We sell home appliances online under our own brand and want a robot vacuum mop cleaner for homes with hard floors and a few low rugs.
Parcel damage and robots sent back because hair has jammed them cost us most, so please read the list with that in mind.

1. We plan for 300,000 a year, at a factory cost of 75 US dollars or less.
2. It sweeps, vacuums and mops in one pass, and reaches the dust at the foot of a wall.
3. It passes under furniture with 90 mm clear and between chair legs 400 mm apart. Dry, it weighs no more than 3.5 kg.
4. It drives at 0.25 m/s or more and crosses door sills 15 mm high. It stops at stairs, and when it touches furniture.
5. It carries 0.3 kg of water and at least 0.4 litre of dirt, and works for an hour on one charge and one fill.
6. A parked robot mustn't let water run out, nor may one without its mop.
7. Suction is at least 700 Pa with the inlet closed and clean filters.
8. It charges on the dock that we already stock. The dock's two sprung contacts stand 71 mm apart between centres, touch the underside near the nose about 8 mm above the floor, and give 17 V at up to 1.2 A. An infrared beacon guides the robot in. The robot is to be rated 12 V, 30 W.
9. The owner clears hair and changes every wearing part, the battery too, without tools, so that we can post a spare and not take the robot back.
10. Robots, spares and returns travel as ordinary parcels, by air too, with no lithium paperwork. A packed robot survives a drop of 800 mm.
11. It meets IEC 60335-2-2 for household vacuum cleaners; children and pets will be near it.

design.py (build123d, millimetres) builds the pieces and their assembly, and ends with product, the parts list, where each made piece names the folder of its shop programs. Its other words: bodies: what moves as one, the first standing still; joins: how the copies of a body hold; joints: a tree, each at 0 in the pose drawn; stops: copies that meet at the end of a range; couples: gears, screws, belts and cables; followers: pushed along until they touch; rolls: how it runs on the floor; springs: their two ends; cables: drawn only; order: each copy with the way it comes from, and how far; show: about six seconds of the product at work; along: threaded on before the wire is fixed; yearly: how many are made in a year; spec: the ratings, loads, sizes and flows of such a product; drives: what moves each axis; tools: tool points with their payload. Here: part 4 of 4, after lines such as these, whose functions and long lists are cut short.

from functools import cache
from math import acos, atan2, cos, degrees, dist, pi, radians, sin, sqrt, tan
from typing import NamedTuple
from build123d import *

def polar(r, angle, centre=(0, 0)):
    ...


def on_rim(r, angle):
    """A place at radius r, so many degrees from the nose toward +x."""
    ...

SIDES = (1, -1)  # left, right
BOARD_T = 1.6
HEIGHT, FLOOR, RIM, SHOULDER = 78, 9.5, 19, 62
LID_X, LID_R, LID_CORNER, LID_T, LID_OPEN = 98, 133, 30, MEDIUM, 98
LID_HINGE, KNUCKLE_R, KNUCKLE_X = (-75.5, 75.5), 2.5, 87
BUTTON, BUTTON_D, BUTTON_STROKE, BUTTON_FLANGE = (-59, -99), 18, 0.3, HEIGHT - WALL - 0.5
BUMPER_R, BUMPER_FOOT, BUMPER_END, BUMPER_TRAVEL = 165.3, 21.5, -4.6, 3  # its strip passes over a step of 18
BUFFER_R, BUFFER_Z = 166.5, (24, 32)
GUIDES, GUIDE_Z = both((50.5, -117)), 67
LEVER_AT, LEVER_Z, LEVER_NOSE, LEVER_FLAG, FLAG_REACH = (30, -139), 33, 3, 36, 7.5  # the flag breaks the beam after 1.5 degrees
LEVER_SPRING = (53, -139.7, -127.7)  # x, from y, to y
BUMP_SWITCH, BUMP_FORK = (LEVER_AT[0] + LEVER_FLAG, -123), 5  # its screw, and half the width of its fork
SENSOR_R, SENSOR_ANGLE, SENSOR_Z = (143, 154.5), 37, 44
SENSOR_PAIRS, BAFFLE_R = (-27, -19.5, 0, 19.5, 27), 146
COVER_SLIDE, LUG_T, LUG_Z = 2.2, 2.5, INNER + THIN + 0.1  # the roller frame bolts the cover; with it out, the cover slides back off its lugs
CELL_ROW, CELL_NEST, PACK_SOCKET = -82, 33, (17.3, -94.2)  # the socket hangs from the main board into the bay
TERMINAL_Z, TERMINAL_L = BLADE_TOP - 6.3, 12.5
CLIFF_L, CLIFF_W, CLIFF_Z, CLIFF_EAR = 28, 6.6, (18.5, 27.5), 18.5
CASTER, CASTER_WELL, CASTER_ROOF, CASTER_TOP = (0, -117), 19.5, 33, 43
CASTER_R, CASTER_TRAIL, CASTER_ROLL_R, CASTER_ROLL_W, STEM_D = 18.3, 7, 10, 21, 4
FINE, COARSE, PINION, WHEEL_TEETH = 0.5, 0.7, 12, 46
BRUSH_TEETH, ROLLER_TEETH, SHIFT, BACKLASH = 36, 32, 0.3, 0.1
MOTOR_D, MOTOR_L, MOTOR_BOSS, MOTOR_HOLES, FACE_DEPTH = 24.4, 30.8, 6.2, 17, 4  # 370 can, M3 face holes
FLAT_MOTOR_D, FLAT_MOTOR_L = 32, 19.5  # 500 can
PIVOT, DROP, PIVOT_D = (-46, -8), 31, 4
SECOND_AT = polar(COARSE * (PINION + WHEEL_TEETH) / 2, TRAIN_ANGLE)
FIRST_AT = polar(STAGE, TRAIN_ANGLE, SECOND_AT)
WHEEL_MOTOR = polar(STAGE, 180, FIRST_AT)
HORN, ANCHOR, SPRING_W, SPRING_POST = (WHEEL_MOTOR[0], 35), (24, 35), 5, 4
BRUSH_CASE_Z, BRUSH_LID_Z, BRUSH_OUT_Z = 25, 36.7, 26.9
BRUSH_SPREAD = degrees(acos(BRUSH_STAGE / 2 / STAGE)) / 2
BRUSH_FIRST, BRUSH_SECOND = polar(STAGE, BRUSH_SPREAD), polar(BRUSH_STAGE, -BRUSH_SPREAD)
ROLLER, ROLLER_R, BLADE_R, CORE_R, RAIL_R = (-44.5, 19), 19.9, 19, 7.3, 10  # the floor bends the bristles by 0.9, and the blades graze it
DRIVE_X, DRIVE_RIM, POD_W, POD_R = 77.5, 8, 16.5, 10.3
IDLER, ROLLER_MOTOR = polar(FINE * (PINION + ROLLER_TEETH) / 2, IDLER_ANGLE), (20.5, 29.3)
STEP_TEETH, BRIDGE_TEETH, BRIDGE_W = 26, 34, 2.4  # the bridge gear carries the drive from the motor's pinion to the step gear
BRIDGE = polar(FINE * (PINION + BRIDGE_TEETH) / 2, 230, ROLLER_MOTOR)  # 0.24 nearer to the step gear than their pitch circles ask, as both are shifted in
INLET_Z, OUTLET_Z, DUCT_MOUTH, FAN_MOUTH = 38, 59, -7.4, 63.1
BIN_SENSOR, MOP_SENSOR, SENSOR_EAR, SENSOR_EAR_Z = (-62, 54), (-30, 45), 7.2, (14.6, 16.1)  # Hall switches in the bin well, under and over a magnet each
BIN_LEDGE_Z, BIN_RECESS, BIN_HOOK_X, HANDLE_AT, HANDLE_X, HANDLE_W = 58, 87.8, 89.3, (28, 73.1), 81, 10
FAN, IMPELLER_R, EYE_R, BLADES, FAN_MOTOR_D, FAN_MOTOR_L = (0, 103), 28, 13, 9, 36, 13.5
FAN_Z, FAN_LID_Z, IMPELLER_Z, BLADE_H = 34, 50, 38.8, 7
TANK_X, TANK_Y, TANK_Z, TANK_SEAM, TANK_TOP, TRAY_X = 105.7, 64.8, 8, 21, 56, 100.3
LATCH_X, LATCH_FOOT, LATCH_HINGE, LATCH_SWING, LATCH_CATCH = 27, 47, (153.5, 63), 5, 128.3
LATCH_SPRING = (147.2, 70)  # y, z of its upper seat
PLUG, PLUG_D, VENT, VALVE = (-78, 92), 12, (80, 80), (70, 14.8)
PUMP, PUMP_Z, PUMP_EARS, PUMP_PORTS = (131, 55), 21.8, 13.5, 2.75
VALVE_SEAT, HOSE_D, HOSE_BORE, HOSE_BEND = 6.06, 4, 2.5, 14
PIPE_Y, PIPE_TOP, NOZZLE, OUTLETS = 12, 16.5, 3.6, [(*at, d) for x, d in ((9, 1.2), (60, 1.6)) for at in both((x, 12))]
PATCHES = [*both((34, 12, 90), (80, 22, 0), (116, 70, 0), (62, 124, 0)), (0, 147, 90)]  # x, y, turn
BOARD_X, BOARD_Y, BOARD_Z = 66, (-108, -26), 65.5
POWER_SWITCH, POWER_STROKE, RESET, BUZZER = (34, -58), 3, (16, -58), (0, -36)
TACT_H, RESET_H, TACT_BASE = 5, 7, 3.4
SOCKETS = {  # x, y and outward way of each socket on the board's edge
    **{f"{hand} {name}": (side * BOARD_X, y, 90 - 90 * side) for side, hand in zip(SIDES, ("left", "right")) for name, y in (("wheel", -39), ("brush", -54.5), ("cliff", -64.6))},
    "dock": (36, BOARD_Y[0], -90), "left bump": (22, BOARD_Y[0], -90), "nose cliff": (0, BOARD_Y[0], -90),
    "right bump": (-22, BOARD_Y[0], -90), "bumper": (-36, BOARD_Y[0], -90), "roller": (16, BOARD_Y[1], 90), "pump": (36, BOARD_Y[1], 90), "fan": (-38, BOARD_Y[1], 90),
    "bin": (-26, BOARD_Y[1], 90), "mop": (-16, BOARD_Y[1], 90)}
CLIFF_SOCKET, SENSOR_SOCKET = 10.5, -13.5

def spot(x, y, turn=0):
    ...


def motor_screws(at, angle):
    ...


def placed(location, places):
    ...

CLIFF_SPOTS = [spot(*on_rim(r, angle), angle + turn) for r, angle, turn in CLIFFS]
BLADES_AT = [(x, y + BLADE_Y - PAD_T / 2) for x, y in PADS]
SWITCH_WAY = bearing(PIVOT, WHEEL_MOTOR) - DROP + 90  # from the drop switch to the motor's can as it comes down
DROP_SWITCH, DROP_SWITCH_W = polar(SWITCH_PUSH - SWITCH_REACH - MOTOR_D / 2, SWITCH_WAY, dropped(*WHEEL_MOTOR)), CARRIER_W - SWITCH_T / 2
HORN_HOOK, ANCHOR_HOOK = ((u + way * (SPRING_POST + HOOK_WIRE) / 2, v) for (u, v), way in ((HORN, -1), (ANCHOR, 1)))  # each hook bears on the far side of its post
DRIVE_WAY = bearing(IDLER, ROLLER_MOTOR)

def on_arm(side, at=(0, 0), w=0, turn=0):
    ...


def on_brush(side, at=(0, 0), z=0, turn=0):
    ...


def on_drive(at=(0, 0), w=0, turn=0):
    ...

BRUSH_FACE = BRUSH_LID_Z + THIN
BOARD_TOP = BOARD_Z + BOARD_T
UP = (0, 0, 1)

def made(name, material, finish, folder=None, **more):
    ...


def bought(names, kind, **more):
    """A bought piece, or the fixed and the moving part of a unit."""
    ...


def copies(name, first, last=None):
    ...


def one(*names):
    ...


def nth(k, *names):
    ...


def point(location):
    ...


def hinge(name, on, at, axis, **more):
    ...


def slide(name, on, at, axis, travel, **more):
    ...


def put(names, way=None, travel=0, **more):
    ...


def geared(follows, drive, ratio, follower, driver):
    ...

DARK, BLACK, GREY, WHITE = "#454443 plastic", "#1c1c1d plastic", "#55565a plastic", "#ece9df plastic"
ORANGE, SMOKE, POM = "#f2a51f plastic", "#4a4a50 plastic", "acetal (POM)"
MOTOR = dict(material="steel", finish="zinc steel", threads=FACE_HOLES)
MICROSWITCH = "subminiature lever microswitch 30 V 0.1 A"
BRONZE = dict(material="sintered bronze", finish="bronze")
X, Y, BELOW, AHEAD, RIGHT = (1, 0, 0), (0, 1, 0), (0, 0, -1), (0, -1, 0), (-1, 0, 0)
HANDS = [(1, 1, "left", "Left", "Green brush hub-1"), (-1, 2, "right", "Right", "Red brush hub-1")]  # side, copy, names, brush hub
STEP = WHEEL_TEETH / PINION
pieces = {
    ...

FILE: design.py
    **made("Bumper", "ABS", DARK), **made("Bumper window", "PC", "#120a10 plastic"), **made("Soft buffer", "rubber EPDM", "dark grey rubber"), **made("Bumper strip", "ABS", DARK),
    **made("Sleeve", POM, WHITE), **made("Bumper lever", POM, BLACK), **made("Bumper spring", "stainless steel 304", "stainless steel"),
    **made("Caster cup", "ABS", BLACK), **made("Caster roller", POM, BLACK),
    **{key: value for hand in ("Left", "Right") for part in ("carrier", "gear case", "gear cover") for key, value in made(f"{hand} {part}", "ABS", BLACK).items()},
    **{key: value for name in ("Pivot pin", "Wheel axle", "Caster stem", "Caster axle", "Lid pin", "Hinge pin", "Gear pin", "Step pin", "Bridge pin", "Idle pin")
       for key, value in made(name, "cold-heading steel C10C", "zinc steel").items()},
    **made("First gear", POM, WHITE), **made("Second gear", "PA6", WHITE), **made("Wheel gear", POM, WHITE),
    **made("Wheel hub", "ABS", BLACK), **made("Tyre", "rubber NR", "#8d877b rubber"), **made("Wheel spring", "stainless steel 304", "stainless steel"),
    **made("Brush case", POM, BLACK), **made("Brush case lid", "ABS", BLACK), **made("Brush gear", "PA6", WHITE), **bought("Felt washer", "felt washer 6 x 9 x 1.5", material="felt", finish="grey felt"),
    **made("Green brush hub", "PP", "#86982c plastic", "brush_hub"), **made("Red brush hub", "PP", "#a32238 plastic", "brush_hub"), **made("Brush star", "TPE", "#565452 rubber"),
    **made("Roller housing", "ABS", BLACK), **made("Roller gear case", POM, BLACK), **made("Roller gear cover", POM, DARK),
    **made("Step gear", POM, WHITE), **made("Bridge gear", "PA6", WHITE), **made("Roller gear", "PA6", WHITE), **made("Roller core", "ABS", ORANGE), **made("Roller blade", "rubber NR", "#2b211a rubber"),
    **made("Drive cap", "ABS", ORANGE), **made("Idle cap", "ABS", ORANGE), **made("Bush holder", "ABS", BLACK),
    **made("Roller frame", "PC", SMOKE), **made("Scraper lip", "rubber EPDM", "#2c2c2c rubber"), **made("Port seal", "foam", "black foam"),
    **made("Bin", "PC", "clear"), **made("Bin lid", "PC", "clear"), **made("Bin handle", "ABS", GREY), **made("Filter foam", "foam", "black foam"),
    **made("Bin gasket", "foam", "black foam"), **made("Filter seal", "foam", "black foam"), **made("Inlet flap", "rubber EPDM", "black rubber"),

    **made("Fan housing", "PC-ABS", BLACK), **made("Fan cover", "PC-ABS", BLACK), **made("Impeller", "PC-ABS", WHITE), **made("Impeller shroud", "PC-ABS", WHITE),
    **made("Tank base", "ABS", "#56606c plastic"), **made("Tank body", "ABS", "#56606c plastic"), **made("Tank latch", "ABS", GREY),
    **made("Latch spring", "stainless steel 304", "stainless steel"), **made("Fill plug", "silicone", "blue rubber"),
    **made("Water elbow", "PP", WHITE), **made("Cross pipe", "ABS", BLACK), **made("Pipe cover", "ABS", BLACK), **made("Mop plate", "ABS", GREY), **made("Cloth", "fabric", "#98d0f2 fabric"),
    **bought("Battery", "NiMH battery pack 12 V 3000 mAh, ten cells 18 x 50, with thermistor, resettable fuse, pull tape and Micro-Fit plug", material="steel", finish="#2a7a3c plastic", grams=465),
    **bought(("Wheel motor", "Wheel rotor"), "DC motor 370, 12 V 5 W, 4800 rpm, two shaft ends", grams=54, **MOTOR),
    **bought(("Brush motor", "Brush rotor"), "DC motor 500, 12 V 1.5 W, 6600 rpm", grams=46, **MOTOR),
    **bought(("Roller motor", "Roller rotor"), "DC motor 370, 12 V 8 W, 7000 rpm", grams=57, **MOTOR),
    **bought(("Fan motor", "Fan rotor"), "brushless fan motor 12 V 15 W, 15000 rpm, with driver, ball bearings and knurled shaft", grams=60, **MOTOR),
    **bought("Encoder", "Hall encoder board for 370 motors, two channels, 3.3 V", material="FR4", finish="green plastic", grams=2),
    **bought("Encoder magnet", "encoder magnet ring 13 x 2, 14 poles", material="ferrite", finish="black plastic", grams=1.2),
    **bought("Motor pinion", "brass pinion m0.5, 12 teeth, press bore 2", material="brass", finish="brass", grams=0.7),
    **bought("Axle bush", "sintered bronze bush 5 x 8 x 3.5", **BRONZE), **bought("Roller bush", "sintered bronze bush 3 x 6 x 3", **BRONZE),
    **bought(("Drive bearing", "Drive bearing ring"), "shielded ball bearing MR106ZZ 6 x 10 x 3", material="steel", finish="steel", grams=0.6),
    **bought(("Cover bearing", "Cover bearing ring"), "shielded ball bearing MR74ZZ 4 x 7 x 2.5", material="steel", finish="steel", grams=0.3),
    **bought("Pad terminal", "push-on receptacle 2.8 x 0.5, crimped to its lead", material="brass", finish="tin", grams=0.3),
    **bought("Hall switch", "omnipolar Hall switch 3.3 V, 3 mT, with screw ear and lead", material="PBT", finish=BLACK, grams=1),
    **bought("Drop switch", MICROSWITCH, material="PBT", finish=BLACK, grams=0.7),
    **bought("Drop lever", MICROSWITCH, material="stainless spring steel 301", finish="stainless steel", flexible=True),
    **bought("Bump switch", "slotted optical switch 3.3 V, slot 6 deep, beam 2.4 inside it, with lead", material="PC", finish=BLACK, grams=1),
    **bought(("Start switch", "Start plunger"), "tact switch 6 x 6 x 5, 12 V 50 mA", material="PA6", finish=BLACK, grams=0.3),
    **bought(("Reset switch", "Reset plunger"), "tact switch 6 x 6 x 7, 12 V 50 mA", material="PA6", finish=BLACK, grams=0.3),
    **bought(("Power switch", "Power knob"), "slide switch 30 V 6 A, with detent", material="PA6", finish="#c0281e plastic", grams=1.5),
    **bought("Tuft", "tuft of nylon bristles 0.2", material="PA6", finish="#4c4b48 plastic", grams=0.3, flexible=True),
    **bought("Bristle row", "strip of nylon bristles 0.15", material="PA6", finish="#26241f plastic", grams=3, flexible=True),
    **bought("Fine filter", "pleated fine filter 70 x 48 x 8", material="paper", finish="white paper", grams=9),
    **bought("Mesh filter", "framed nylon filter mesh 70 x 48", material="PA6", finish=WHITE, grams=3),
    **bought("Grommet", "rubber mounting grommet 3.6 x 5.6 x 2", material="rubber", finish="black rubber"),
    **bought("Grommet sleeve", "flanged brass eyelet 2.8 x 3.6 x 6", material="brass", finish="brass"),
    **bought("Pump", "micro diaphragm water pump 12 V 1.2 W", material="PP", finish=WHITE, grams=22),
    **bought("Suction hose", "silicone hose 2.5 x 4, 47 long", material="silicone", finish="white rubber", tube=HOSE_D),
    **bought("Pressure hose", "silicone hose 2.5 x 4, 150 long", material="silicone", finish="white rubber", tube=HOSE_D),
    **bought("Tank valve", "self-closing flanged cartridge valve 6 x 9 with strainer and O-ring, opened by a 3.5 mm spigot", material="ABS", finish=WHITE),
    **bought("Magnet", "neodymium disc magnet 8 x 1, N42", material="steel", finish="nickel", grams=0.4),
    **bought("Vent", "self-adhesive PTFE vent membrane 9", material="PET", finish=WHITE),
    # The two tapes hold each other like the parts of one unit, and peel apart when the cloth is washed
    **bought(("Hook patch", "Loop patch"), "hook-and-loop tape 14 x 30, 2.4 thick when closed", material="fabric", finish="white fabric", grams=0.4),
    **bought("Binding", "binding tape 12 mm", material="fabric", finish="#8cc8ee fabric", grams=4),
    **bought("Motor screw", "ISO7045 M3x5"), **bought("Case screw", "TAPPING 2.2x8"), **bought("Small screw", "TAPPING 2.2x6.5"),
    **bought("Screw", "TAPPING 2.6x8"), **bought("Module screw", "TAPPING 2.6x10"), **bought("Long screw", "TAPPING 2.6x13"), **bought("Switch screw", "TAPPING 1.7x10"),
}

bodies = {
    "frame": one("Chassis"),
    "lid": ["Lid-1", "Magnet-2"], "button": one("Button", "Start plunger"), "reset": one("Reset plunger"), "power knob": one("Power knob"),
    "bumper": one("Bumper", "Bumper window", "Soft buffer", "Bumper strip", "Sensor board") + copies("Sensor baffle", 1, len(SENSOR_PAIRS)) + copies("Small screw", 1, 12),
    "caster": one("Caster cup", "Caster stem", "Caster axle"), "caster roller": one("Caster roller"),
    "roller": one("Roller gear", "Roller core", "Drive cap", "Idle cap", "Idle pin", "Drive bearing ring", "Cover bearing ring") + copies("Bristle row", 1, 2) + copies("Roller blade", 1, 2),
    "roller step": one("Step gear"), "roller bridge": one("Bridge gear"), "roller rotor": ["Roller rotor-1", "Motor pinion-5"],
    "fan": one("Fan rotor", "Impeller", "Impeller shroud"),
    "bin": one("Bin", "Bin lid", "Bin gasket", "Inlet flap", "Fine filter", "Filter seal", "Filter foam", "Mesh filter") + ["Magnet-3"],
    "bin handle": one("Bin handle") + copies("Hinge pin", 1, 2),
    "tank": one("Tank base", "Tank body", "Fill plug", "Vent", "Tank valve", "Latch spring", "Mop plate", "Cloth", "Binding") + copies("Hinge pin", 3, 4) + ["Magnet-4"]
    + copies("Hook patch", 1, len(PATCHES)) + copies("Loop patch", 1, len(PATCHES)),
    "tank latch": one("Tank latch"),
}
joints = [
    hinge("lid", "frame", (0, *LID_HINGE), X, range=[0, LID_OPEN], holds_by="hand"),  # magnets keep it shut, and it rests open past upright
    slide("button", "frame", (*BUTTON, HEIGHT), BELOW, BUTTON_STROKE, holds_by=one("Start switch", "Start plunger")),
    slide("reset", "frame", (*RESET, BOARD_TOP + TACT_BASE), BELOW, BUTTON_STROKE, holds_by=one("Reset switch", "Reset plunger")),
    slide("power knob", "frame", (*POWER_SWITCH, BOARD_TOP + 4), RIGHT, POWER_STROKE, holds_by=one("Power switch", "Power knob")),
    slide("bumper", "frame", (0, GUIDES[0][1], GUIDE_Z), Y, BUMPER_TRAVEL),  # a hit on one side moves that side alone, and so one lever
    hinge("caster", "frame", (*CASTER, CASTER_ROOF), UP),
    hinge("caster roller", "caster", (0, CASTER[1] + CASTER_TRAIL, CASTER_ROLL_R), X),
    hinge("roller", "frame", (0, *ROLLER), X),  # with its frame off, it also tilts off the peg for cleaning
    hinge("roller step", "frame", point(on_drive(IDLER, DRIVE_RIM)), X),
    hinge("roller bridge", "frame", point(on_drive(BRIDGE, BRIDGE_W)), X),
    hinge("roller rotor", "frame", point(on_drive(ROLLER_MOTOR)), X),
    hinge("fan", "frame", (*FAN, FAN_Z), UP),
    slide("bin", "frame", (0, HANDLE_AT[0], INLET_Z), UP, 62, comes_out=True, after={"lid": LID_OPEN}),
    hinge("bin handle", "bin", (0, *HANDLE_AT), RIGHT, range=[0, 180], after={"lid": LID_OPEN}),
    slide("tank", "frame", (0, TANK_Y, RIM), Y, 165, comes_out=True, after={"tank latch": LATCH_SWING}),
    hinge("tank latch", "tank", (0, *LATCH_HINGE), X, range=[0, LATCH_SWING]),
]
joins = [
    *[[pin, "Top shell-1", "press"] for pin in copies("Lid pin", 1, 2)], [*one("Button", "Start plunger"), "press"],
    *[[magnet, seat, "glue"] for magnet, seat in zip(copies("Magnet", 1, 4), one("Top shell", "Lid", "Bin", "Mop plate"))],
    [*one("Roller frame", "Chassis"), "snap"], [*one("Scraper lip", "Roller frame"), "glue"],
    *[[pad, "Chassis-1", "stake"] for pad in copies("Charging pad", 1, 2)],  # its tabs are folded over, not upset
    *[[*nth(k, "Pad terminal", "Charging pad"), "press"] for k in (1, 2)],
    *[[*one(f"{name} switch", "Main board"), "solder"] for name in ("Start", "Reset", "Power")],
    [*one("Bumper window", "Bumper"), "glue"], [*one("Soft buffer", "Bumper"), "glue"],
    *[[baffle, "Sensor board-1", "glue"] for baffle in copies("Sensor baffle", 1, len(SENSOR_PAIRS))],
    [*one("Caster stem", "Caster cup"), "press"], [*one("Caster axle", "Caster cup"), "snap"],
    ["Motor pinion-5", "Roller rotor-1", "press"], [*one("Step pin", "Roller gear case"), "press"], [*one("Bridge pin", "Roller gear case"), "press"], [*one("Roller bush", "Bush holder"), "press"],
    [*one("Drive cap", "Roller core"), "press"], [*one("Idle cap", "Roller core"), "press"], [*one("Idle pin", "Idle cap"), "press"],
    *[[*one(*pair), "press"] for pair in (("Drive bearing", "Roller gear case"), ("Cover bearing", "Roller gear cover"), ("Drive bearing ring", "Roller gear"), ("Cover bearing ring", "Roller gear"))],
    *[[strip, "Roller core-1", "glue"] for strip in copies("Bristle row", 1, 2) + copies("Roller blade", 1, 2)],
    ["Port seal-1", "Roller housing-1", "glue"], ["Port seal-2", "Fan cover-1", "glue"],
    [*one("Bin lid", "Bin"), "snap"], *[[pin, "Bin handle-1", "press"] for pin in copies("Hinge pin", 1, 2)],
    *[[*one(*pair), "glue"] for pair in (("Bin gasket", "Bin lid"), ("Inlet flap", "Bin"), ("Filter seal", "Fine filter"))],
    [*one("Fan cover", "Fan housing"), "weld"], [*one("Impeller shroud", "Impeller"), "weld"], [*one("Impeller", "Fan rotor"), "press"],
    [*one("Tank body", "Tank base"), "weld"], [*one("Fill plug", "Tank body"), "press"], [*one("Vent", "Tank body"), "glue"], [*one("Tank valve", "Tank base"), "glue"],
    *[[pin, "Tank body-1", "press"] for pin in copies("Hinge pin", 3, 4)], [*one("Mop plate", "Tank base"), "snap"], [*one("Binding", "Cloth"), "sew"],
    *[[patch, "Mop plate-1", "glue"] for patch in copies("Hook patch", 1, len(PATCHES))], *[[patch, "Cloth-1", "sew"] for patch in copies("Loop patch", 1, len(PATCHES))],
    *[[*one(*pair), "press"] for pair in (("Suction hose", "Water elbow"), ("Suction hose", "Pump"), ("Pressure hose", "Pump"), ("Pressure hose", "Cross pipe"))],  # stretched over barbs
    [*one("Cross pipe", "Chassis"), "glue"], [*one("Pipe cover", "Cross pipe"), "weld"],
]
stops = [
    {"joint": "lid", "at": 0, "between": one("Lid", "Top shell")}, {"joint": "lid", "at": LID_OPEN, "between": one("Lid", "Top shell")},
    {"joint": "bumper", "at": 0, "between": one("Bumper", "Sleeve")}, {"joint": "bumper", "at": BUMPER_TRAVEL, "between": one("Bumper", "Sleeve")},
    *[{"joint": "bin handle", "at": at, "between": one("Bin handle", "Bin lid")} for at in (0, 180)],
    {"joint": "tank latch", "at": 0, "between": one("Tank latch", "Tank body")},
]
couples = [
    geared("roller step", "roller", -ROLLER_TEETH / PINION, "Step gear-1", "Roller gear-1"),
    geared("roller bridge", "roller step", -STEP_TEETH / BRIDGE_TEETH, "Bridge gear-1", "Step gear-1"),
    geared("roller rotor", "roller bridge", -BRIDGE_TEETH / PINION, "Motor pinion-5", "Bridge gear-1"),
]
drives = [
    {"joint": "roller", "by": one("Roller motor", "Roller rotor"), "rated": 0.04, "peak": 0.15, "speed": 7200},
    {"joint": "fan", "by": one("Fan motor", "Fan rotor"), "rated": 0.007, "peak": 0.02, "speed": 90000},
]
springs = [{"copy": "Latch spring-1", "from": ["tank", [0, LATCH_SPRING[0], TANK_TOP]], "to": ["tank latch", [0, *LATCH_SPRING]]}]
followers, modules = [], []

for side, k, hand, Hand, brush_hub_copy in HANDS:
    arm, wheel, brush, out, inward = f"{hand} arm", f"{hand} wheel", f"{hand} brush", (side, 0, 0), (-side, 0, 0)
    carrier, case, cover = one(f"{Hand} carrier", f"{Hand} gear case", f"{Hand} gear cover")
    pins, brush_pins, tufts = copies("Gear pin", 2 * k - 1, 2 * k), copies("Gear pin", 2 * k + 3, 2 * k + 4), copies("Tuft", 3 * k - 2, 3 * k)
    face_screws, case_screws = copies("Motor screw", 2 * k - 1, 2 * k), copies("Case screw", 3 * k - 2, 3 * k)
    brush_pinion, brush_first, brush_second = f"Motor pinion-{k + 2}", f"First gear-{k + 2}", f"First gear-{k + 4}"
    inner_bush, outer_bush = f"Axle bush-{k}", f"Axle bush-{k + 2}"
    bodies |= {
        arm: [case, cover, *nth(k, "Wheel motor", "Encoder"), inner_bush, outer_bush, *pins, *face_screws, *case_screws],
        wheel: nth(k, "Wheel axle", "Wheel gear", "Wheel hub", "Tyre"),
        f"{wheel} second": nth(k, "Second gear"), f"{wheel} first": nth(k, "First gear"), f"{wheel} rotor": nth(k, "Wheel rotor", "Motor pinion", "Encoder magnet"),
        brush: [*nth(k, "Brush gear", "Brush star", "Felt washer"), brush_hub_copy, *tufts],
        f"{brush} second": [brush_second], f"{brush} first": [brush_first], f"{brush} rotor": [f"Brush rotor-{k}", brush_pinion],
        f"{hand} lever": nth(k, "Bumper lever"),
    }
    joints += [
        # The arm drops wherever the brush stands; the tyre just bends a tuft aside
        hinge(arm, "frame", point(on_arm(side, PIVOT, -8)), RIGHT, range=[0, DROP], lifted=True, after={brush: -30 * side}),
        *[hinge(wheel + part, arm, point(on_arm(side, at, 4)), X) for part, at in (("", (0, 0)), (" second", SECOND_AT), (" first", FIRST_AT), (" rotor", WHEEL_MOTOR))],
        *[hinge(brush + part, "frame", point(on_brush(side, at, BRUSH_OUT_Z + 3)), UP) for part, at in (("", (0, 0)), (" second", BRUSH_SECOND), (" first", BRUSH_FIRST), (" rotor", (0, 0)))],
        hinge(f"{hand} lever", "frame", (side * LEVER_AT[0], LEVER_AT[1], LEVER_Z), (0, 0, side), range=[-1, 6]),
    ]
    joins += [
        *[[part, case, "press"] for part in (*pins, inner_bush)], [outer_bush, cover, "press"], [f"Pivot pin-{k}", carrier, "press"],
        [*nth(k, "Encoder", "Wheel motor"), "solder"],
        *[[*nth(k, a, b), "press"] for a, b in (("Motor pinion", "Wheel rotor"), ("Encoder magnet", "Wheel rotor"), ("Wheel gear", "Wheel axle"), ("Wheel hub", "Wheel axle"), ("Tyre", "Wheel hub"))],
        *[[pin, f"Brush case-{k}", "press"] for pin in brush_pins], [brush_pinion, f"Brush rotor-{k}", "press"],
        [brush_hub_copy, f"Brush gear-{k}", "snap"], [f"Brush star-{k}", brush_hub_copy, "press"], *[[f"Brush star-{k}", tuft, "overmould"] for tuft in tufts],
    ]
    stops += [{"joint": arm, "at": at, "between": [case, carrier]} for at in (0, DROP)]
    couples += [
        geared(f"{wheel} second", wheel, -STEP, *nth(k, "Second gear", "Wheel gear")),
        geared(f"{wheel} first", f"{wheel} second", -STEP, *nth(k, "First gear", "Second gear")),
        geared(f"{wheel} rotor", f"{wheel} first", -STEP, *nth(k, "Motor pinion", "First gear")),
        geared(f"{brush} second", brush, -BRUSH_TEETH / PINION, brush_second, f"Brush gear-{k}"),
        geared(f"{brush} first", f"{brush} second", -STEP, brush_first, brush_second),
        geared(f"{brush} rotor", f"{brush} first", -STEP, brush_pinion, brush_first),
    ]
    drives += [
        {"joint": wheel, "by": nth(k, "Wheel motor", "Wheel rotor"), "rated": 0.15, "peak": 0.5, "speed": 510},
        {"joint": brush, "by": nth(k, "Brush motor", "Brush rotor"), "rated": 0.03, "peak": 0.12, "speed": 900},
    ]
    followers.append({"joint": f"{hand} lever", "between": [f"Bumper lever-{k}", "Bumper-1"], "toward": -1})
    springs += [
        {"copy": f"Wheel spring-{k}", "from": [arm, point(on_arm(side, HORN_HOOK, SPRING_W))], "to": ["frame", point(on_arm(side, ANCHOR_HOOK, SPRING_W))]},
        {"copy": f"Bumper spring-{k}", "from": [f"{hand} lever", [side * LEVER_SPRING[0], LEVER_SPRING[1], LEVER_Z]], "to": ["frame", [side * LEVER_SPRING[0], LEVER_SPRING[2], LEVER_Z]]},
    ]
    modules += [
        {"group": f"{wheel} motor", "steps": [
            put(nth(k, "Wheel motor", "Wheel rotor")), put(nth(k, "Encoder"), inward, 10), put(nth(k, "Encoder magnet"), inward, 10)]},
        {"group": f"{hand} axle", "steps": [put(nth(k, "Wheel axle")), put(nth(k, "Wheel gear"), out, 15)]},
        {"group": f"{hand} cover", "steps": [put([cover]), put([outer_bush], inward, 10)]},
        {"group": f"{hand} tyre", "steps": [put(nth(k, "Wheel hub")), put(nth(k, "Tyre"), out, 25)]},
        {"group": f"{hand} gearbox", "steps": [
            put([case]), put([inner_bush], inward, 15), put(pins, out, 20), put([f"@{wheel} motor"], inward, 25), put(face_screws, out, 20), put(nth(k, "Motor pinion"), out, 20),
            put(nth(k, "First gear"), out, 20), put(nth(k, "Second gear"), out, 20), put([f"@{hand} axle"], out, 40), put([f"@{hand} cover"], out, 15),
            put(case_screws, out, 15), put([f"@{hand} tyre"], inward, 25)]},
        {"group": f"{wheel} module", "steps": [
            put([carrier]), put(nth(k, "Drop switch", "Drop lever"), inward, 15), put(nth(k, "Switch screw"), inward, 15),
            put([f"@{hand} gearbox"], out, 50), put(nth(k, "Pivot pin"), out, 45), put(nth(k, "Wheel spring"), out, 15)]},
        {"group": f"{brush} motor", "steps": [
            put(nth(k, "Brush motor", "Brush rotor")), put(nth(k, "Brush case lid"), BELOW, 15), put(copies("Motor screw", 2 * k + 3, 2 * k + 4), BELOW, 15), put([brush_pinion], BELOW, 10)]},
        {"group": f"{brush} drive", "steps": [
            put(nth(k, "Brush case")), put(brush_pins, UP, 20), put(nth(k, "Brush gear"), UP, 40), put([brush_second], UP, 20), put([brush_first], UP, 20),
            put([f"@{brush} motor"], UP, 15), put(nth(k, "Felt washer"), BELOW, 15)]},
        # The star is moulded over its tufts, not pushed onto them
        {"group": f"{hand} side brush", "steps": [put(tufts), put(nth(k, "Brush star"), UP, 10), put([brush_hub_copy], UP, 10)]},
    ]

order = [
    *modules,
    {"group": "bush holder", "steps": [put(one("Bush holder")), put(one("Roller bush"), X, 10)]},
    {"group": "roller", "steps": [
        put(one("Roller core")), put(["Bristle row-1"], Y, 20), put(["Bristle row-2"], AHEAD, 20), put(["Roller blade-1"], UP, 20), put(["Roller blade-2"], BELOW, 20),
        put(one("Drive cap"), X, 15), put(one("Idle cap"), RIGHT, 15), put(["@bush holder"], RIGHT, 10), put(one("Idle pin"), RIGHT, 15)]},
    {"group": "roller motor", "steps": [
        put(one("Roller motor", "Roller rotor")), put(one("Roller gear case"), X, 15), put(copies("Motor screw", 9, 10), X, 15), put(["Motor pinion-5"], X, 12), put(one("Step pin"), X, 20), put(one("Bridge pin"), X, 20),
        put(one("Drive bearing", "Drive bearing ring"), X, 20)]},
    {"group": "roller cover", "steps": [put(one("Roller gear cover")), put(one("Cover bearing", "Cover bearing ring"), RIGHT, 10)]},
    {"group": "roller module", "steps": [
        put(one("Roller housing")), put(["Port seal-1"], Y, 10), put(["@roller"], BELOW, 45), put(["@roller motor"], X, 45), put(copies("Screw", 5, 6), X, 20),
        put(one("Step gear"), X, 20), put(one("Bridge gear"), X, 20),
        put(one("Roller gear"), X, 30), put(["@roller cover"], X, 15), put(copies("Small screw", 15, 17), X, 15)]},
    {"group": "impeller", "steps": [put(one("Impeller")), put(one("Impeller shroud"), UP, 10)]},
    {"group": "fan", "steps": [
        put(one("Fan housing")), put(copies("Grommet", 1, 3), UP, 20), put(one("Fan motor", "Fan rotor"), BELOW, 20), put(copies("Motor screw", 11, 12), UP, 25),
        put(["@impeller"], UP, 20), put(one("Fan cover"), UP, 15), put(["Port seal-2"], AHEAD, 10)]},
    {"group": "cross pipe", "steps": [put(one("Cross pipe")), put(one("Pipe cover"), UP, 10)]},
    {"group": "caster roller", "steps": [put(one("Caster roller")), put(one("Caster axle"), X, 30)]},
    {"group": "caster", "steps": [put(one("Caster cup")), put(["@caster roller"], BELOW, 25)]},
    {"group": "main board", "steps": [
        put(one("Main board")), put(one("Start switch", "Start plunger"), UP, 10), put(one("Reset switch", "Reset plunger"), UP, 10),
        put(one("Power switch", "Power knob"), UP, 15), put(one("Button"), UP, 10)]},
    {"group": "bumper", "steps": [
        put(one("Bumper")), put(one("Sensor board"), BELOW, 40), put(copies("Small screw", 9, 12), BELOW, 40),
        *[put(nth(k, "Sensor baffle"), (*on_rim(1, angle), 0), 25) for k, angle in enumerate(SENSOR_PAIRS, 1)], put(one("Bumper window"), AHEAD, 20), put(one("Soft buffer"), AHEAD, 170),
        put(one("Bumper strip"), BELOW, 15), put(copies("Small screw", 1, 8), BELOW, 15)]},
    {"group": "lid", "steps": [put(one("Lid")), put(["Magnet-2"], BELOW, 10)]},
    {"group": "top", "steps": [
        put(one("Top shell")), put(["Magnet-1"], UP, 10), put(["@lid"], UP, 20, turn={"at": [0, *LID_HINGE], "axis": list(X), "angle": 35}),
        put(["Lid pin-1"], X, 30), put(["Lid pin-2"], RIGHT, 30)]},
    {"group": "roller frame", "steps": [put(one("Roller frame")), put(one("Scraper lip"), UP, 20)]},
    {"group": "bin lid", "steps": [put(one("Bin lid")), put(one("Bin gasket"), BELOW, 15), put(one("Bin handle"), UP, 10), put(["Hinge pin-1"], X, 15), put(["Hinge pin-2"], RIGHT, 15)]},
    {"group": "fine filter", "steps": [put(one("Fine filter")), put(one("Filter seal"), Y, 10)]},
    {"group": "bin", "steps": [
        put(one("Bin")), put(["Magnet-3"], BELOW, 10), put(one("Inlet flap"), path=[[0, 10, 0], [0, 0, 45]]),
        put(["@fine filter"], UP, 55), put(one("Mesh filter"), UP, 55), put(one("Filter foam"), UP, 55), put(["@bin lid"], UP, 20)]},
    {"group": "cloth", "steps": [put(one("Cloth")), put(one("Binding"), in_place="wound")]},  # the tape is folded round the edge as it is sewn
    # The loop patches are sewn to the cloth first, and come with it
    {"group": "mop", "steps": [
        put(one("Mop plate")), put(["Magnet-4"], UP, 10), *[put(nth(k + 1, "Hook patch", "Loop patch"), BELOW, 10) for k in range(len(PATCHES))], put(["@cloth"], BELOW, 10)]},
    {"group": "tank", "steps": [
        put(one("Tank base")), put(one("Tank valve"), AHEAD, 15), put(one("Tank body"), UP, 15), put(one("Fill plug", "Vent"), UP, 15), put(one("Latch spring"), UP, 15),
        put(one("Tank latch"), UP, 35), put(["Hinge pin-3"], X, 15), put(["Hinge pin-4"], RIGHT, 15)]},
    put(one("Chassis")),
    put(copies("Charging pad", 1, 2), BELOW, 20), put(copies("Pad terminal", 1, 2), UP, 55),
    put(copies("Hall switch", 1, 2), UP, 65), put(copies("Small screw", 19, 20), UP, 65),
    put(copies("Cliff housing", 1, 3), UP, 60), put(copies("Cliff baffle", 1, 3), UP, 60), put(copies("Cliff board", 1, 3), UP, 50), put(copies("Case screw", 7, 9), UP, 50),
    put(["@caster"], BELOW, 30), put(one("Caster stem"), UP, 55),
    put(["@cross pipe"], UP, 70), put(one("Water elbow"), path=[[0, -15, 0], [0, 0, 65]]), put(["Small screw-18"], UP, 65),
    put(one("Pump"), UP, 55), put(copies("Screw", 7, 8), UP, 55),
    put(one("Suction hose"), in_place="threaded"), put(one("Pressure hose"), in_place="threaded"),  # laid in their notch and pushed onto the barbs
    put(["@roller module"], UP, 70), put(copies("Screw", 1, 4), UP, 60),
    put(copies("Bump switch", 1, 2), UP, 45), put(copies("Small screw", 13, 14), UP, 50),
    put(copies("Bumper lever", 1, 2), UP, 45), put(copies("Sleeve", 3, 4), UP, 45), put(copies("Long screw", 3, 4), UP, 50), put(copies("Bumper spring", 1, 2), UP, 45),
    put(["@left wheel module"], UP, 80), put(["@right wheel module"], UP, 80), put(copies("Module screw", 1, 6), UP, 60),
    put(["@left brush drive"], UP, 75), put(["@right brush drive"], UP, 75), put(copies("Module screw", 7, 12), UP, 50),
    put(["@fan"], UP, 60), put(copies("Grommet sleeve", 1, 3), UP, 45), put(copies("Long screw", 5, 7), UP, 45),
    put(["@main board"], UP, 15), put(copies("Screw", 9, 12), UP, 20),
    put(["@bumper"], AHEAD, 170), put(copies("Sleeve", 1, 2), UP, 15), put(copies("Long screw", 1, 2), UP, 25),
    put(["@tank"], Y, 175), put(["@bin"], UP, 65),  # on the line these two go in last, past the latch's catch and the open lid
    put(["@top"], UP, 65), put(copies("Screw", 13, 18), BELOW, 70),
    put(one("Battery"), BELOW, 65), put(one("Battery cover"), path=[[0, COVER_SLIDE, 0], [0, 0, -25]]), put(["@roller frame"], BELOW, 35),
    put(["@left side brush"], BELOW, 15), put(["@right side brush"], BELOW, 15), put(["@mop"], BELOW, 15),
]


def core(d, finish, places, ways, on):
    """One core through its places; its end lies on the body `on`."""
    carriers = ["frame"] * (len(places) - 1) + [on]
    return {"d": d, "finish": finish, "through": [[body, [round(v, 3) for v in place], [round(v, 3) for v in way]] for body, place, way in zip(carriers, places, ways)]}


def route(start, points, end, side=1):
    """The places and ways of a run from start to end, each a place and its way, through the points between."""
    places = [Vector(start[0]), *[Vector(side * x, y, z) for x, y, z in points], Vector(end[0])]
    return places, [way.normalized() for way in (Vector(start[1]), *[b - a for a, b in zip(places, places[2:])], Vector(end[1]))]


def wire(d, finish, start, *points, end):
    return [core(d, finish, *route(start, points, end), "frame")]


def twin(d, finish, start, *points, end, tags=None, on="frame", side=1):
    """A live core and its black return side by side; with tags, they part at the end for two terminals."""
    places, ways = route(start, points, end, side)
    aside, gaps = ways[0].cross(Vector(UP)), []
    for way in ways:
        aside = (aside - way * aside.dot(way)).normalized()
        gaps.append(aside * (d / 2 + 0.03))
    runs = [[place + gap * sign for place, gap in zip(places, gaps)] for sign in SIDES]
    if tags:
        for run, tag in zip(runs, sorted(map(Vector, tags), key=lambda tag: -tag.dot(aside))):
            run[-1] = tag
    return [core(d, colour, run, ways, on) for colour, run in zip((finish, RETURN), runs)]


def socket(name, aside=0):
    x, y, way = SOCKETS[name]
    return (*polar(aside, way + 90, (x, y)), BOARD_TOP + 2.4), (*polar(1, way), 0)


def cliff_socket(k):
    return point(CLIFF_SPOTS[k] * Pos(CLIFF_SOCKET, 0, CLIFF_Z[1] + BOARD_T + 1)), BELOW


# Rails: VBAT 12 V, 2.5 A (5.6 A for a moment if all motors stall), from the NiMH pack through its own resettable fuse, an 8.5 A Micro-Fit plug, the board's
#        slow 5 A fuse and the 6 A slide switch, which cuts every drive; 3.3 V, 0.4 A, from the board's step-down converter, for the controller, the sensors
#        and the encoders: pack and dock each feed it through a diode, and it stops when the pack is down to 9.5 V;
#        DOCK 17 V, which the dock limits to 1.2 A, from the charging pads through a diode, the charge switch (or a trickle resistor) and the slide switch into the pack.
# The pack's lead lies in a loop in its bay, long enough to draw the pack out and unplug it from the board's underside.
# Wheel motors: an H-bridge each, limited to 0.6 A (0.5 N m at the wheel), with their encoders on the six-core wheel leads, which hang in a loop; drop switches on two more pins.
# Roller (2 A peak), brushes (0.4 A) and pump (0.1 A): a low-side MOSFET with a flywheel diode each, on two-core leads; a shunt tells the controller of a jammed roller or brush.
# Fan: 1.3 A, own driver, whose supply the controller switches, PWM and tacho on a four-core lead. Every drive is off while the controller is in reset.
# Cliff sensors: four-core leads, with steady 3.3 V for the receivers and pulses for the emitters, so that daylight is read apart and taken off. Obstacle sensors (likewise) and
# the two dock receivers: the bumper's eight-core lead. Bump switches and the Hall switches of bin (no run without it) and mop (no water without it): three-core leads. No brakes.
# Of a lead with more than two cores, only the supply pair is drawn
RED, BLUE, YELLOW, RETURN = "red rubber", "blue rubber", "yellow rubber", "black rubber"
cables = [
    *twin(1.5, RED, ((-23.9, -97.5, 56), (1, 0.3, -0.8)), (-16, -94.8, 44), (-9, -93.6, 30), (0, -92.3, 24), (9, -93.6, 30), (16, -94.2, 44), end=((*PACK_SOCKET, BOARD_Z - 9), UP),
          tags=[(PACK_SOCKET[0] + way * 3, PACK_SOCKET[1] - way * 0.4, BOARD_Z - 9) for way in SIDES]),
    *wire(1.4, RED, socket("dock", 1), (36, -115, 64), (33.5, -119, 49), (35, -129, 39), end=((*BLADES_AT[0], TERMINAL_Z + TERMINAL_L), BELOW)),
    *wire(1.4, RETURN, socket("dock", -1), (32, -114.5, 63), (23, -116, 53), (0, -125, 50), (-24, -124, 44), (-33, -130, 38), end=((*BLADES_AT[1], TERMINAL_Z + TERMINAL_L), BELOW)),
    *twin(1, YELLOW, socket("nose cliff"), (2, -119, 63), (8, -134, 46), end=cliff_socket(0)),
    *twin(1, BLUE, socket("bumper"), (-35, -117, 65), (-31, -123, 56), (-31, -131, 49),
          end=((*on_rim(SENSOR_R[0], SENSOR_SOCKET), SENSOR_Z + BOARD_T + 2), (*on_rim(1, SENSOR_SOCKET), 0)), on="bumper"),
    *twin(1.3, RED, socket("roller"), (17, -20, 67.5), (23, -17, 60), (30, -21, 51), end=(point(on_drive(ROLLER_MOTOR, -MOTOR_L - 2)), X),
          tags=[point(on_drive(tag, -MOTOR_L - 2)) for tag in motor_screws(ROLLER_MOTOR, DRIVE_WAY)]),
    *twin(1, RED, socket("pump"), (45, -14, 68.5), (86, -13, 68), (96.6, -6, 67), (96.6, 8, 67), (96.6, 24, 67), (96.8, 34, 67), (101, 45, 67), (113, 52, 66), (126, 55, 63), end=((*PUMP, PUMP_Z + 31), BELOW)),
    *twin(1.2, BLUE, socket("fan"), (-48, -14, 68.5), (-86, -13, 68), (-96.6, -6, 67), (-96.6, 8, 67), (-96.6, 46, 67), (-96.6, 56, 67), (-93, 68, 66), (-81, 77, 65),
          (-56, 86, 64.5), (-44.5, 89, 55), (-43, 91, 37), (-32, 98, 26), end=((FAN[0] - FAN_MOTOR_D / 2, FAN[1] - 1, 25), X)),
    *twin(0.8, YELLOW, socket("bin"), (-29, -18, 68), (-45, -15, 64.5), (-84, -11.5, 64.5), (-96.6, -1, 63.5), (-96.6, 14, 63.5), (-96.6, 38, 63.5), (-98, 54, 54), (-98.5, 57, 36), (-97.5, 57, 21),
          (-88, 56, 15), end=((BIN_SENSOR[0] - 4, BIN_SENSOR[1], 14.4), X)),
    *twin(0.8, YELLOW, socket("mop"), (-20, -18, 66), (-42, -13, 61), (-84, -11.5, 61), (-96.6, -1, 60.5), (-96.6, 14, 60.5), (-96.6, 36, 60.5), (-97.5, 50, 51), (-98, 52, 36), (-97.5, 52, 21),
          (-88, 51, 15), (-66, 46, 14.4), end=((MOP_SENSOR[0] - 4, MOP_SENSOR[1], 14.4), X)),
]
for side, k, hand, *_ in HANDS:
    tail = BRUSH_FACE + FLAT_MOTOR_L + 2
    cables += [
        *twin(1.1, BLUE, socket(f"{hand} wheel"), (74, -41, 66.5), (75.5, -48, 59), (77, -57, 55.5), (83.5, -62.5, 59), (88, -59, 65.5), (90, -52.5, 65),
              end=(point(on_arm(side, polar(10, 90, WHEEL_MOTOR), -MOTOR_L - 2.5)), BELOW), on=f"{hand} arm", side=side),
        *twin(0.8, YELLOW, socket(f"{hand} wheel", 7 * side), (78, -31, 69.3), (90, -26, 65), (95.5, -17, 52),
              end=(point(on_arm(side, placed(spot(*DROP_SWITCH, SWITCH_WAY), [(-4.5, -5)])[0], DROP_SWITCH_W)), (0, -0.3, -1)), side=side),
        *twin(1, RED, socket(f"{hand} brush"), (74, -57, 69.3), (79, -66, 68), (82, -79, 67), (90, -88, 65), end=(point(on_brush(side, z=tail)), (0.3 * side, -0.7, -0.7)), side=side,
              tags=[point(on_brush(side, tag, tail)) for tag in motor_screws((0, 0), BRUSH_SPREAD)]),
        *twin(1, YELLOW, socket(f"{hand} cliff"), (73, -66.5, 66.5), (81, -72, 60), (94, -76.5, 58), (106, -78, 56), (120, -76, 46), end=cliff_socket(k), side=side),
        *twin(0.9, YELLOW, socket(f"{hand} bump"), (25, -117, 63), (39, -124, 50), (57, -125.5, 44), end=((side * BUMP_SWITCH[0], BUMP_SWITCH[1] - 3.4, LEVER_Z + 3), BELOW), side=side),
    ]

product = {
    "name": "Robot vacuum cleaner with pumped mop",
    "yearly": 300000,
    "pieces": pieces, "bodies": bodies, "joins": joins, "joints": joints, "stops": stops, "couples": couples, "followers": followers,
    "springs": springs, "drives": drives, "cables": cables, "order": order,
    "tools": [{"on": "Tank base-1", "at": [0, 105, 33], "payload_kg": 0.3}],  # a full tank
    "rolls": {"along": [0, -1, 0], "wheels": [["left wheel", "Tyre-1"], ["right wheel", "Tyre-2"], ["caster roller", "Caster roller-1"]]},
    "show": [
        {"move": {"roll": 300, "left brush": -540, "right brush": 540, "roller": 1800, "fan": 3600}, "seconds": 3, "steady": True},
        {"move": {"bumper": BUMPER_TRAVEL}, "seconds": 0.3},
        {"move": {"bumper": 0, "roll": 240}, "seconds": 0.8},
        {"move": {"lid": LID_OPEN}, "seconds": 0.8},
        {"move": {"bin handle": 90}, "seconds": 0.4},
        {"move": {"bin": 55}, "seconds": 0.8},
    ],
    "spec": {"size": [2 * BUFFER_R, None, HEIGHT], "grams": 3100, "volts": 12, "watts": 30,
             "flows": [{"of": "water", "bar": 0.3, "in": [VALVE[0], TANK_Y + 15, VALVE[1]], "out": [*OUTLETS[-1][:2], FLOOR + 1], "bore": 1}]},
}
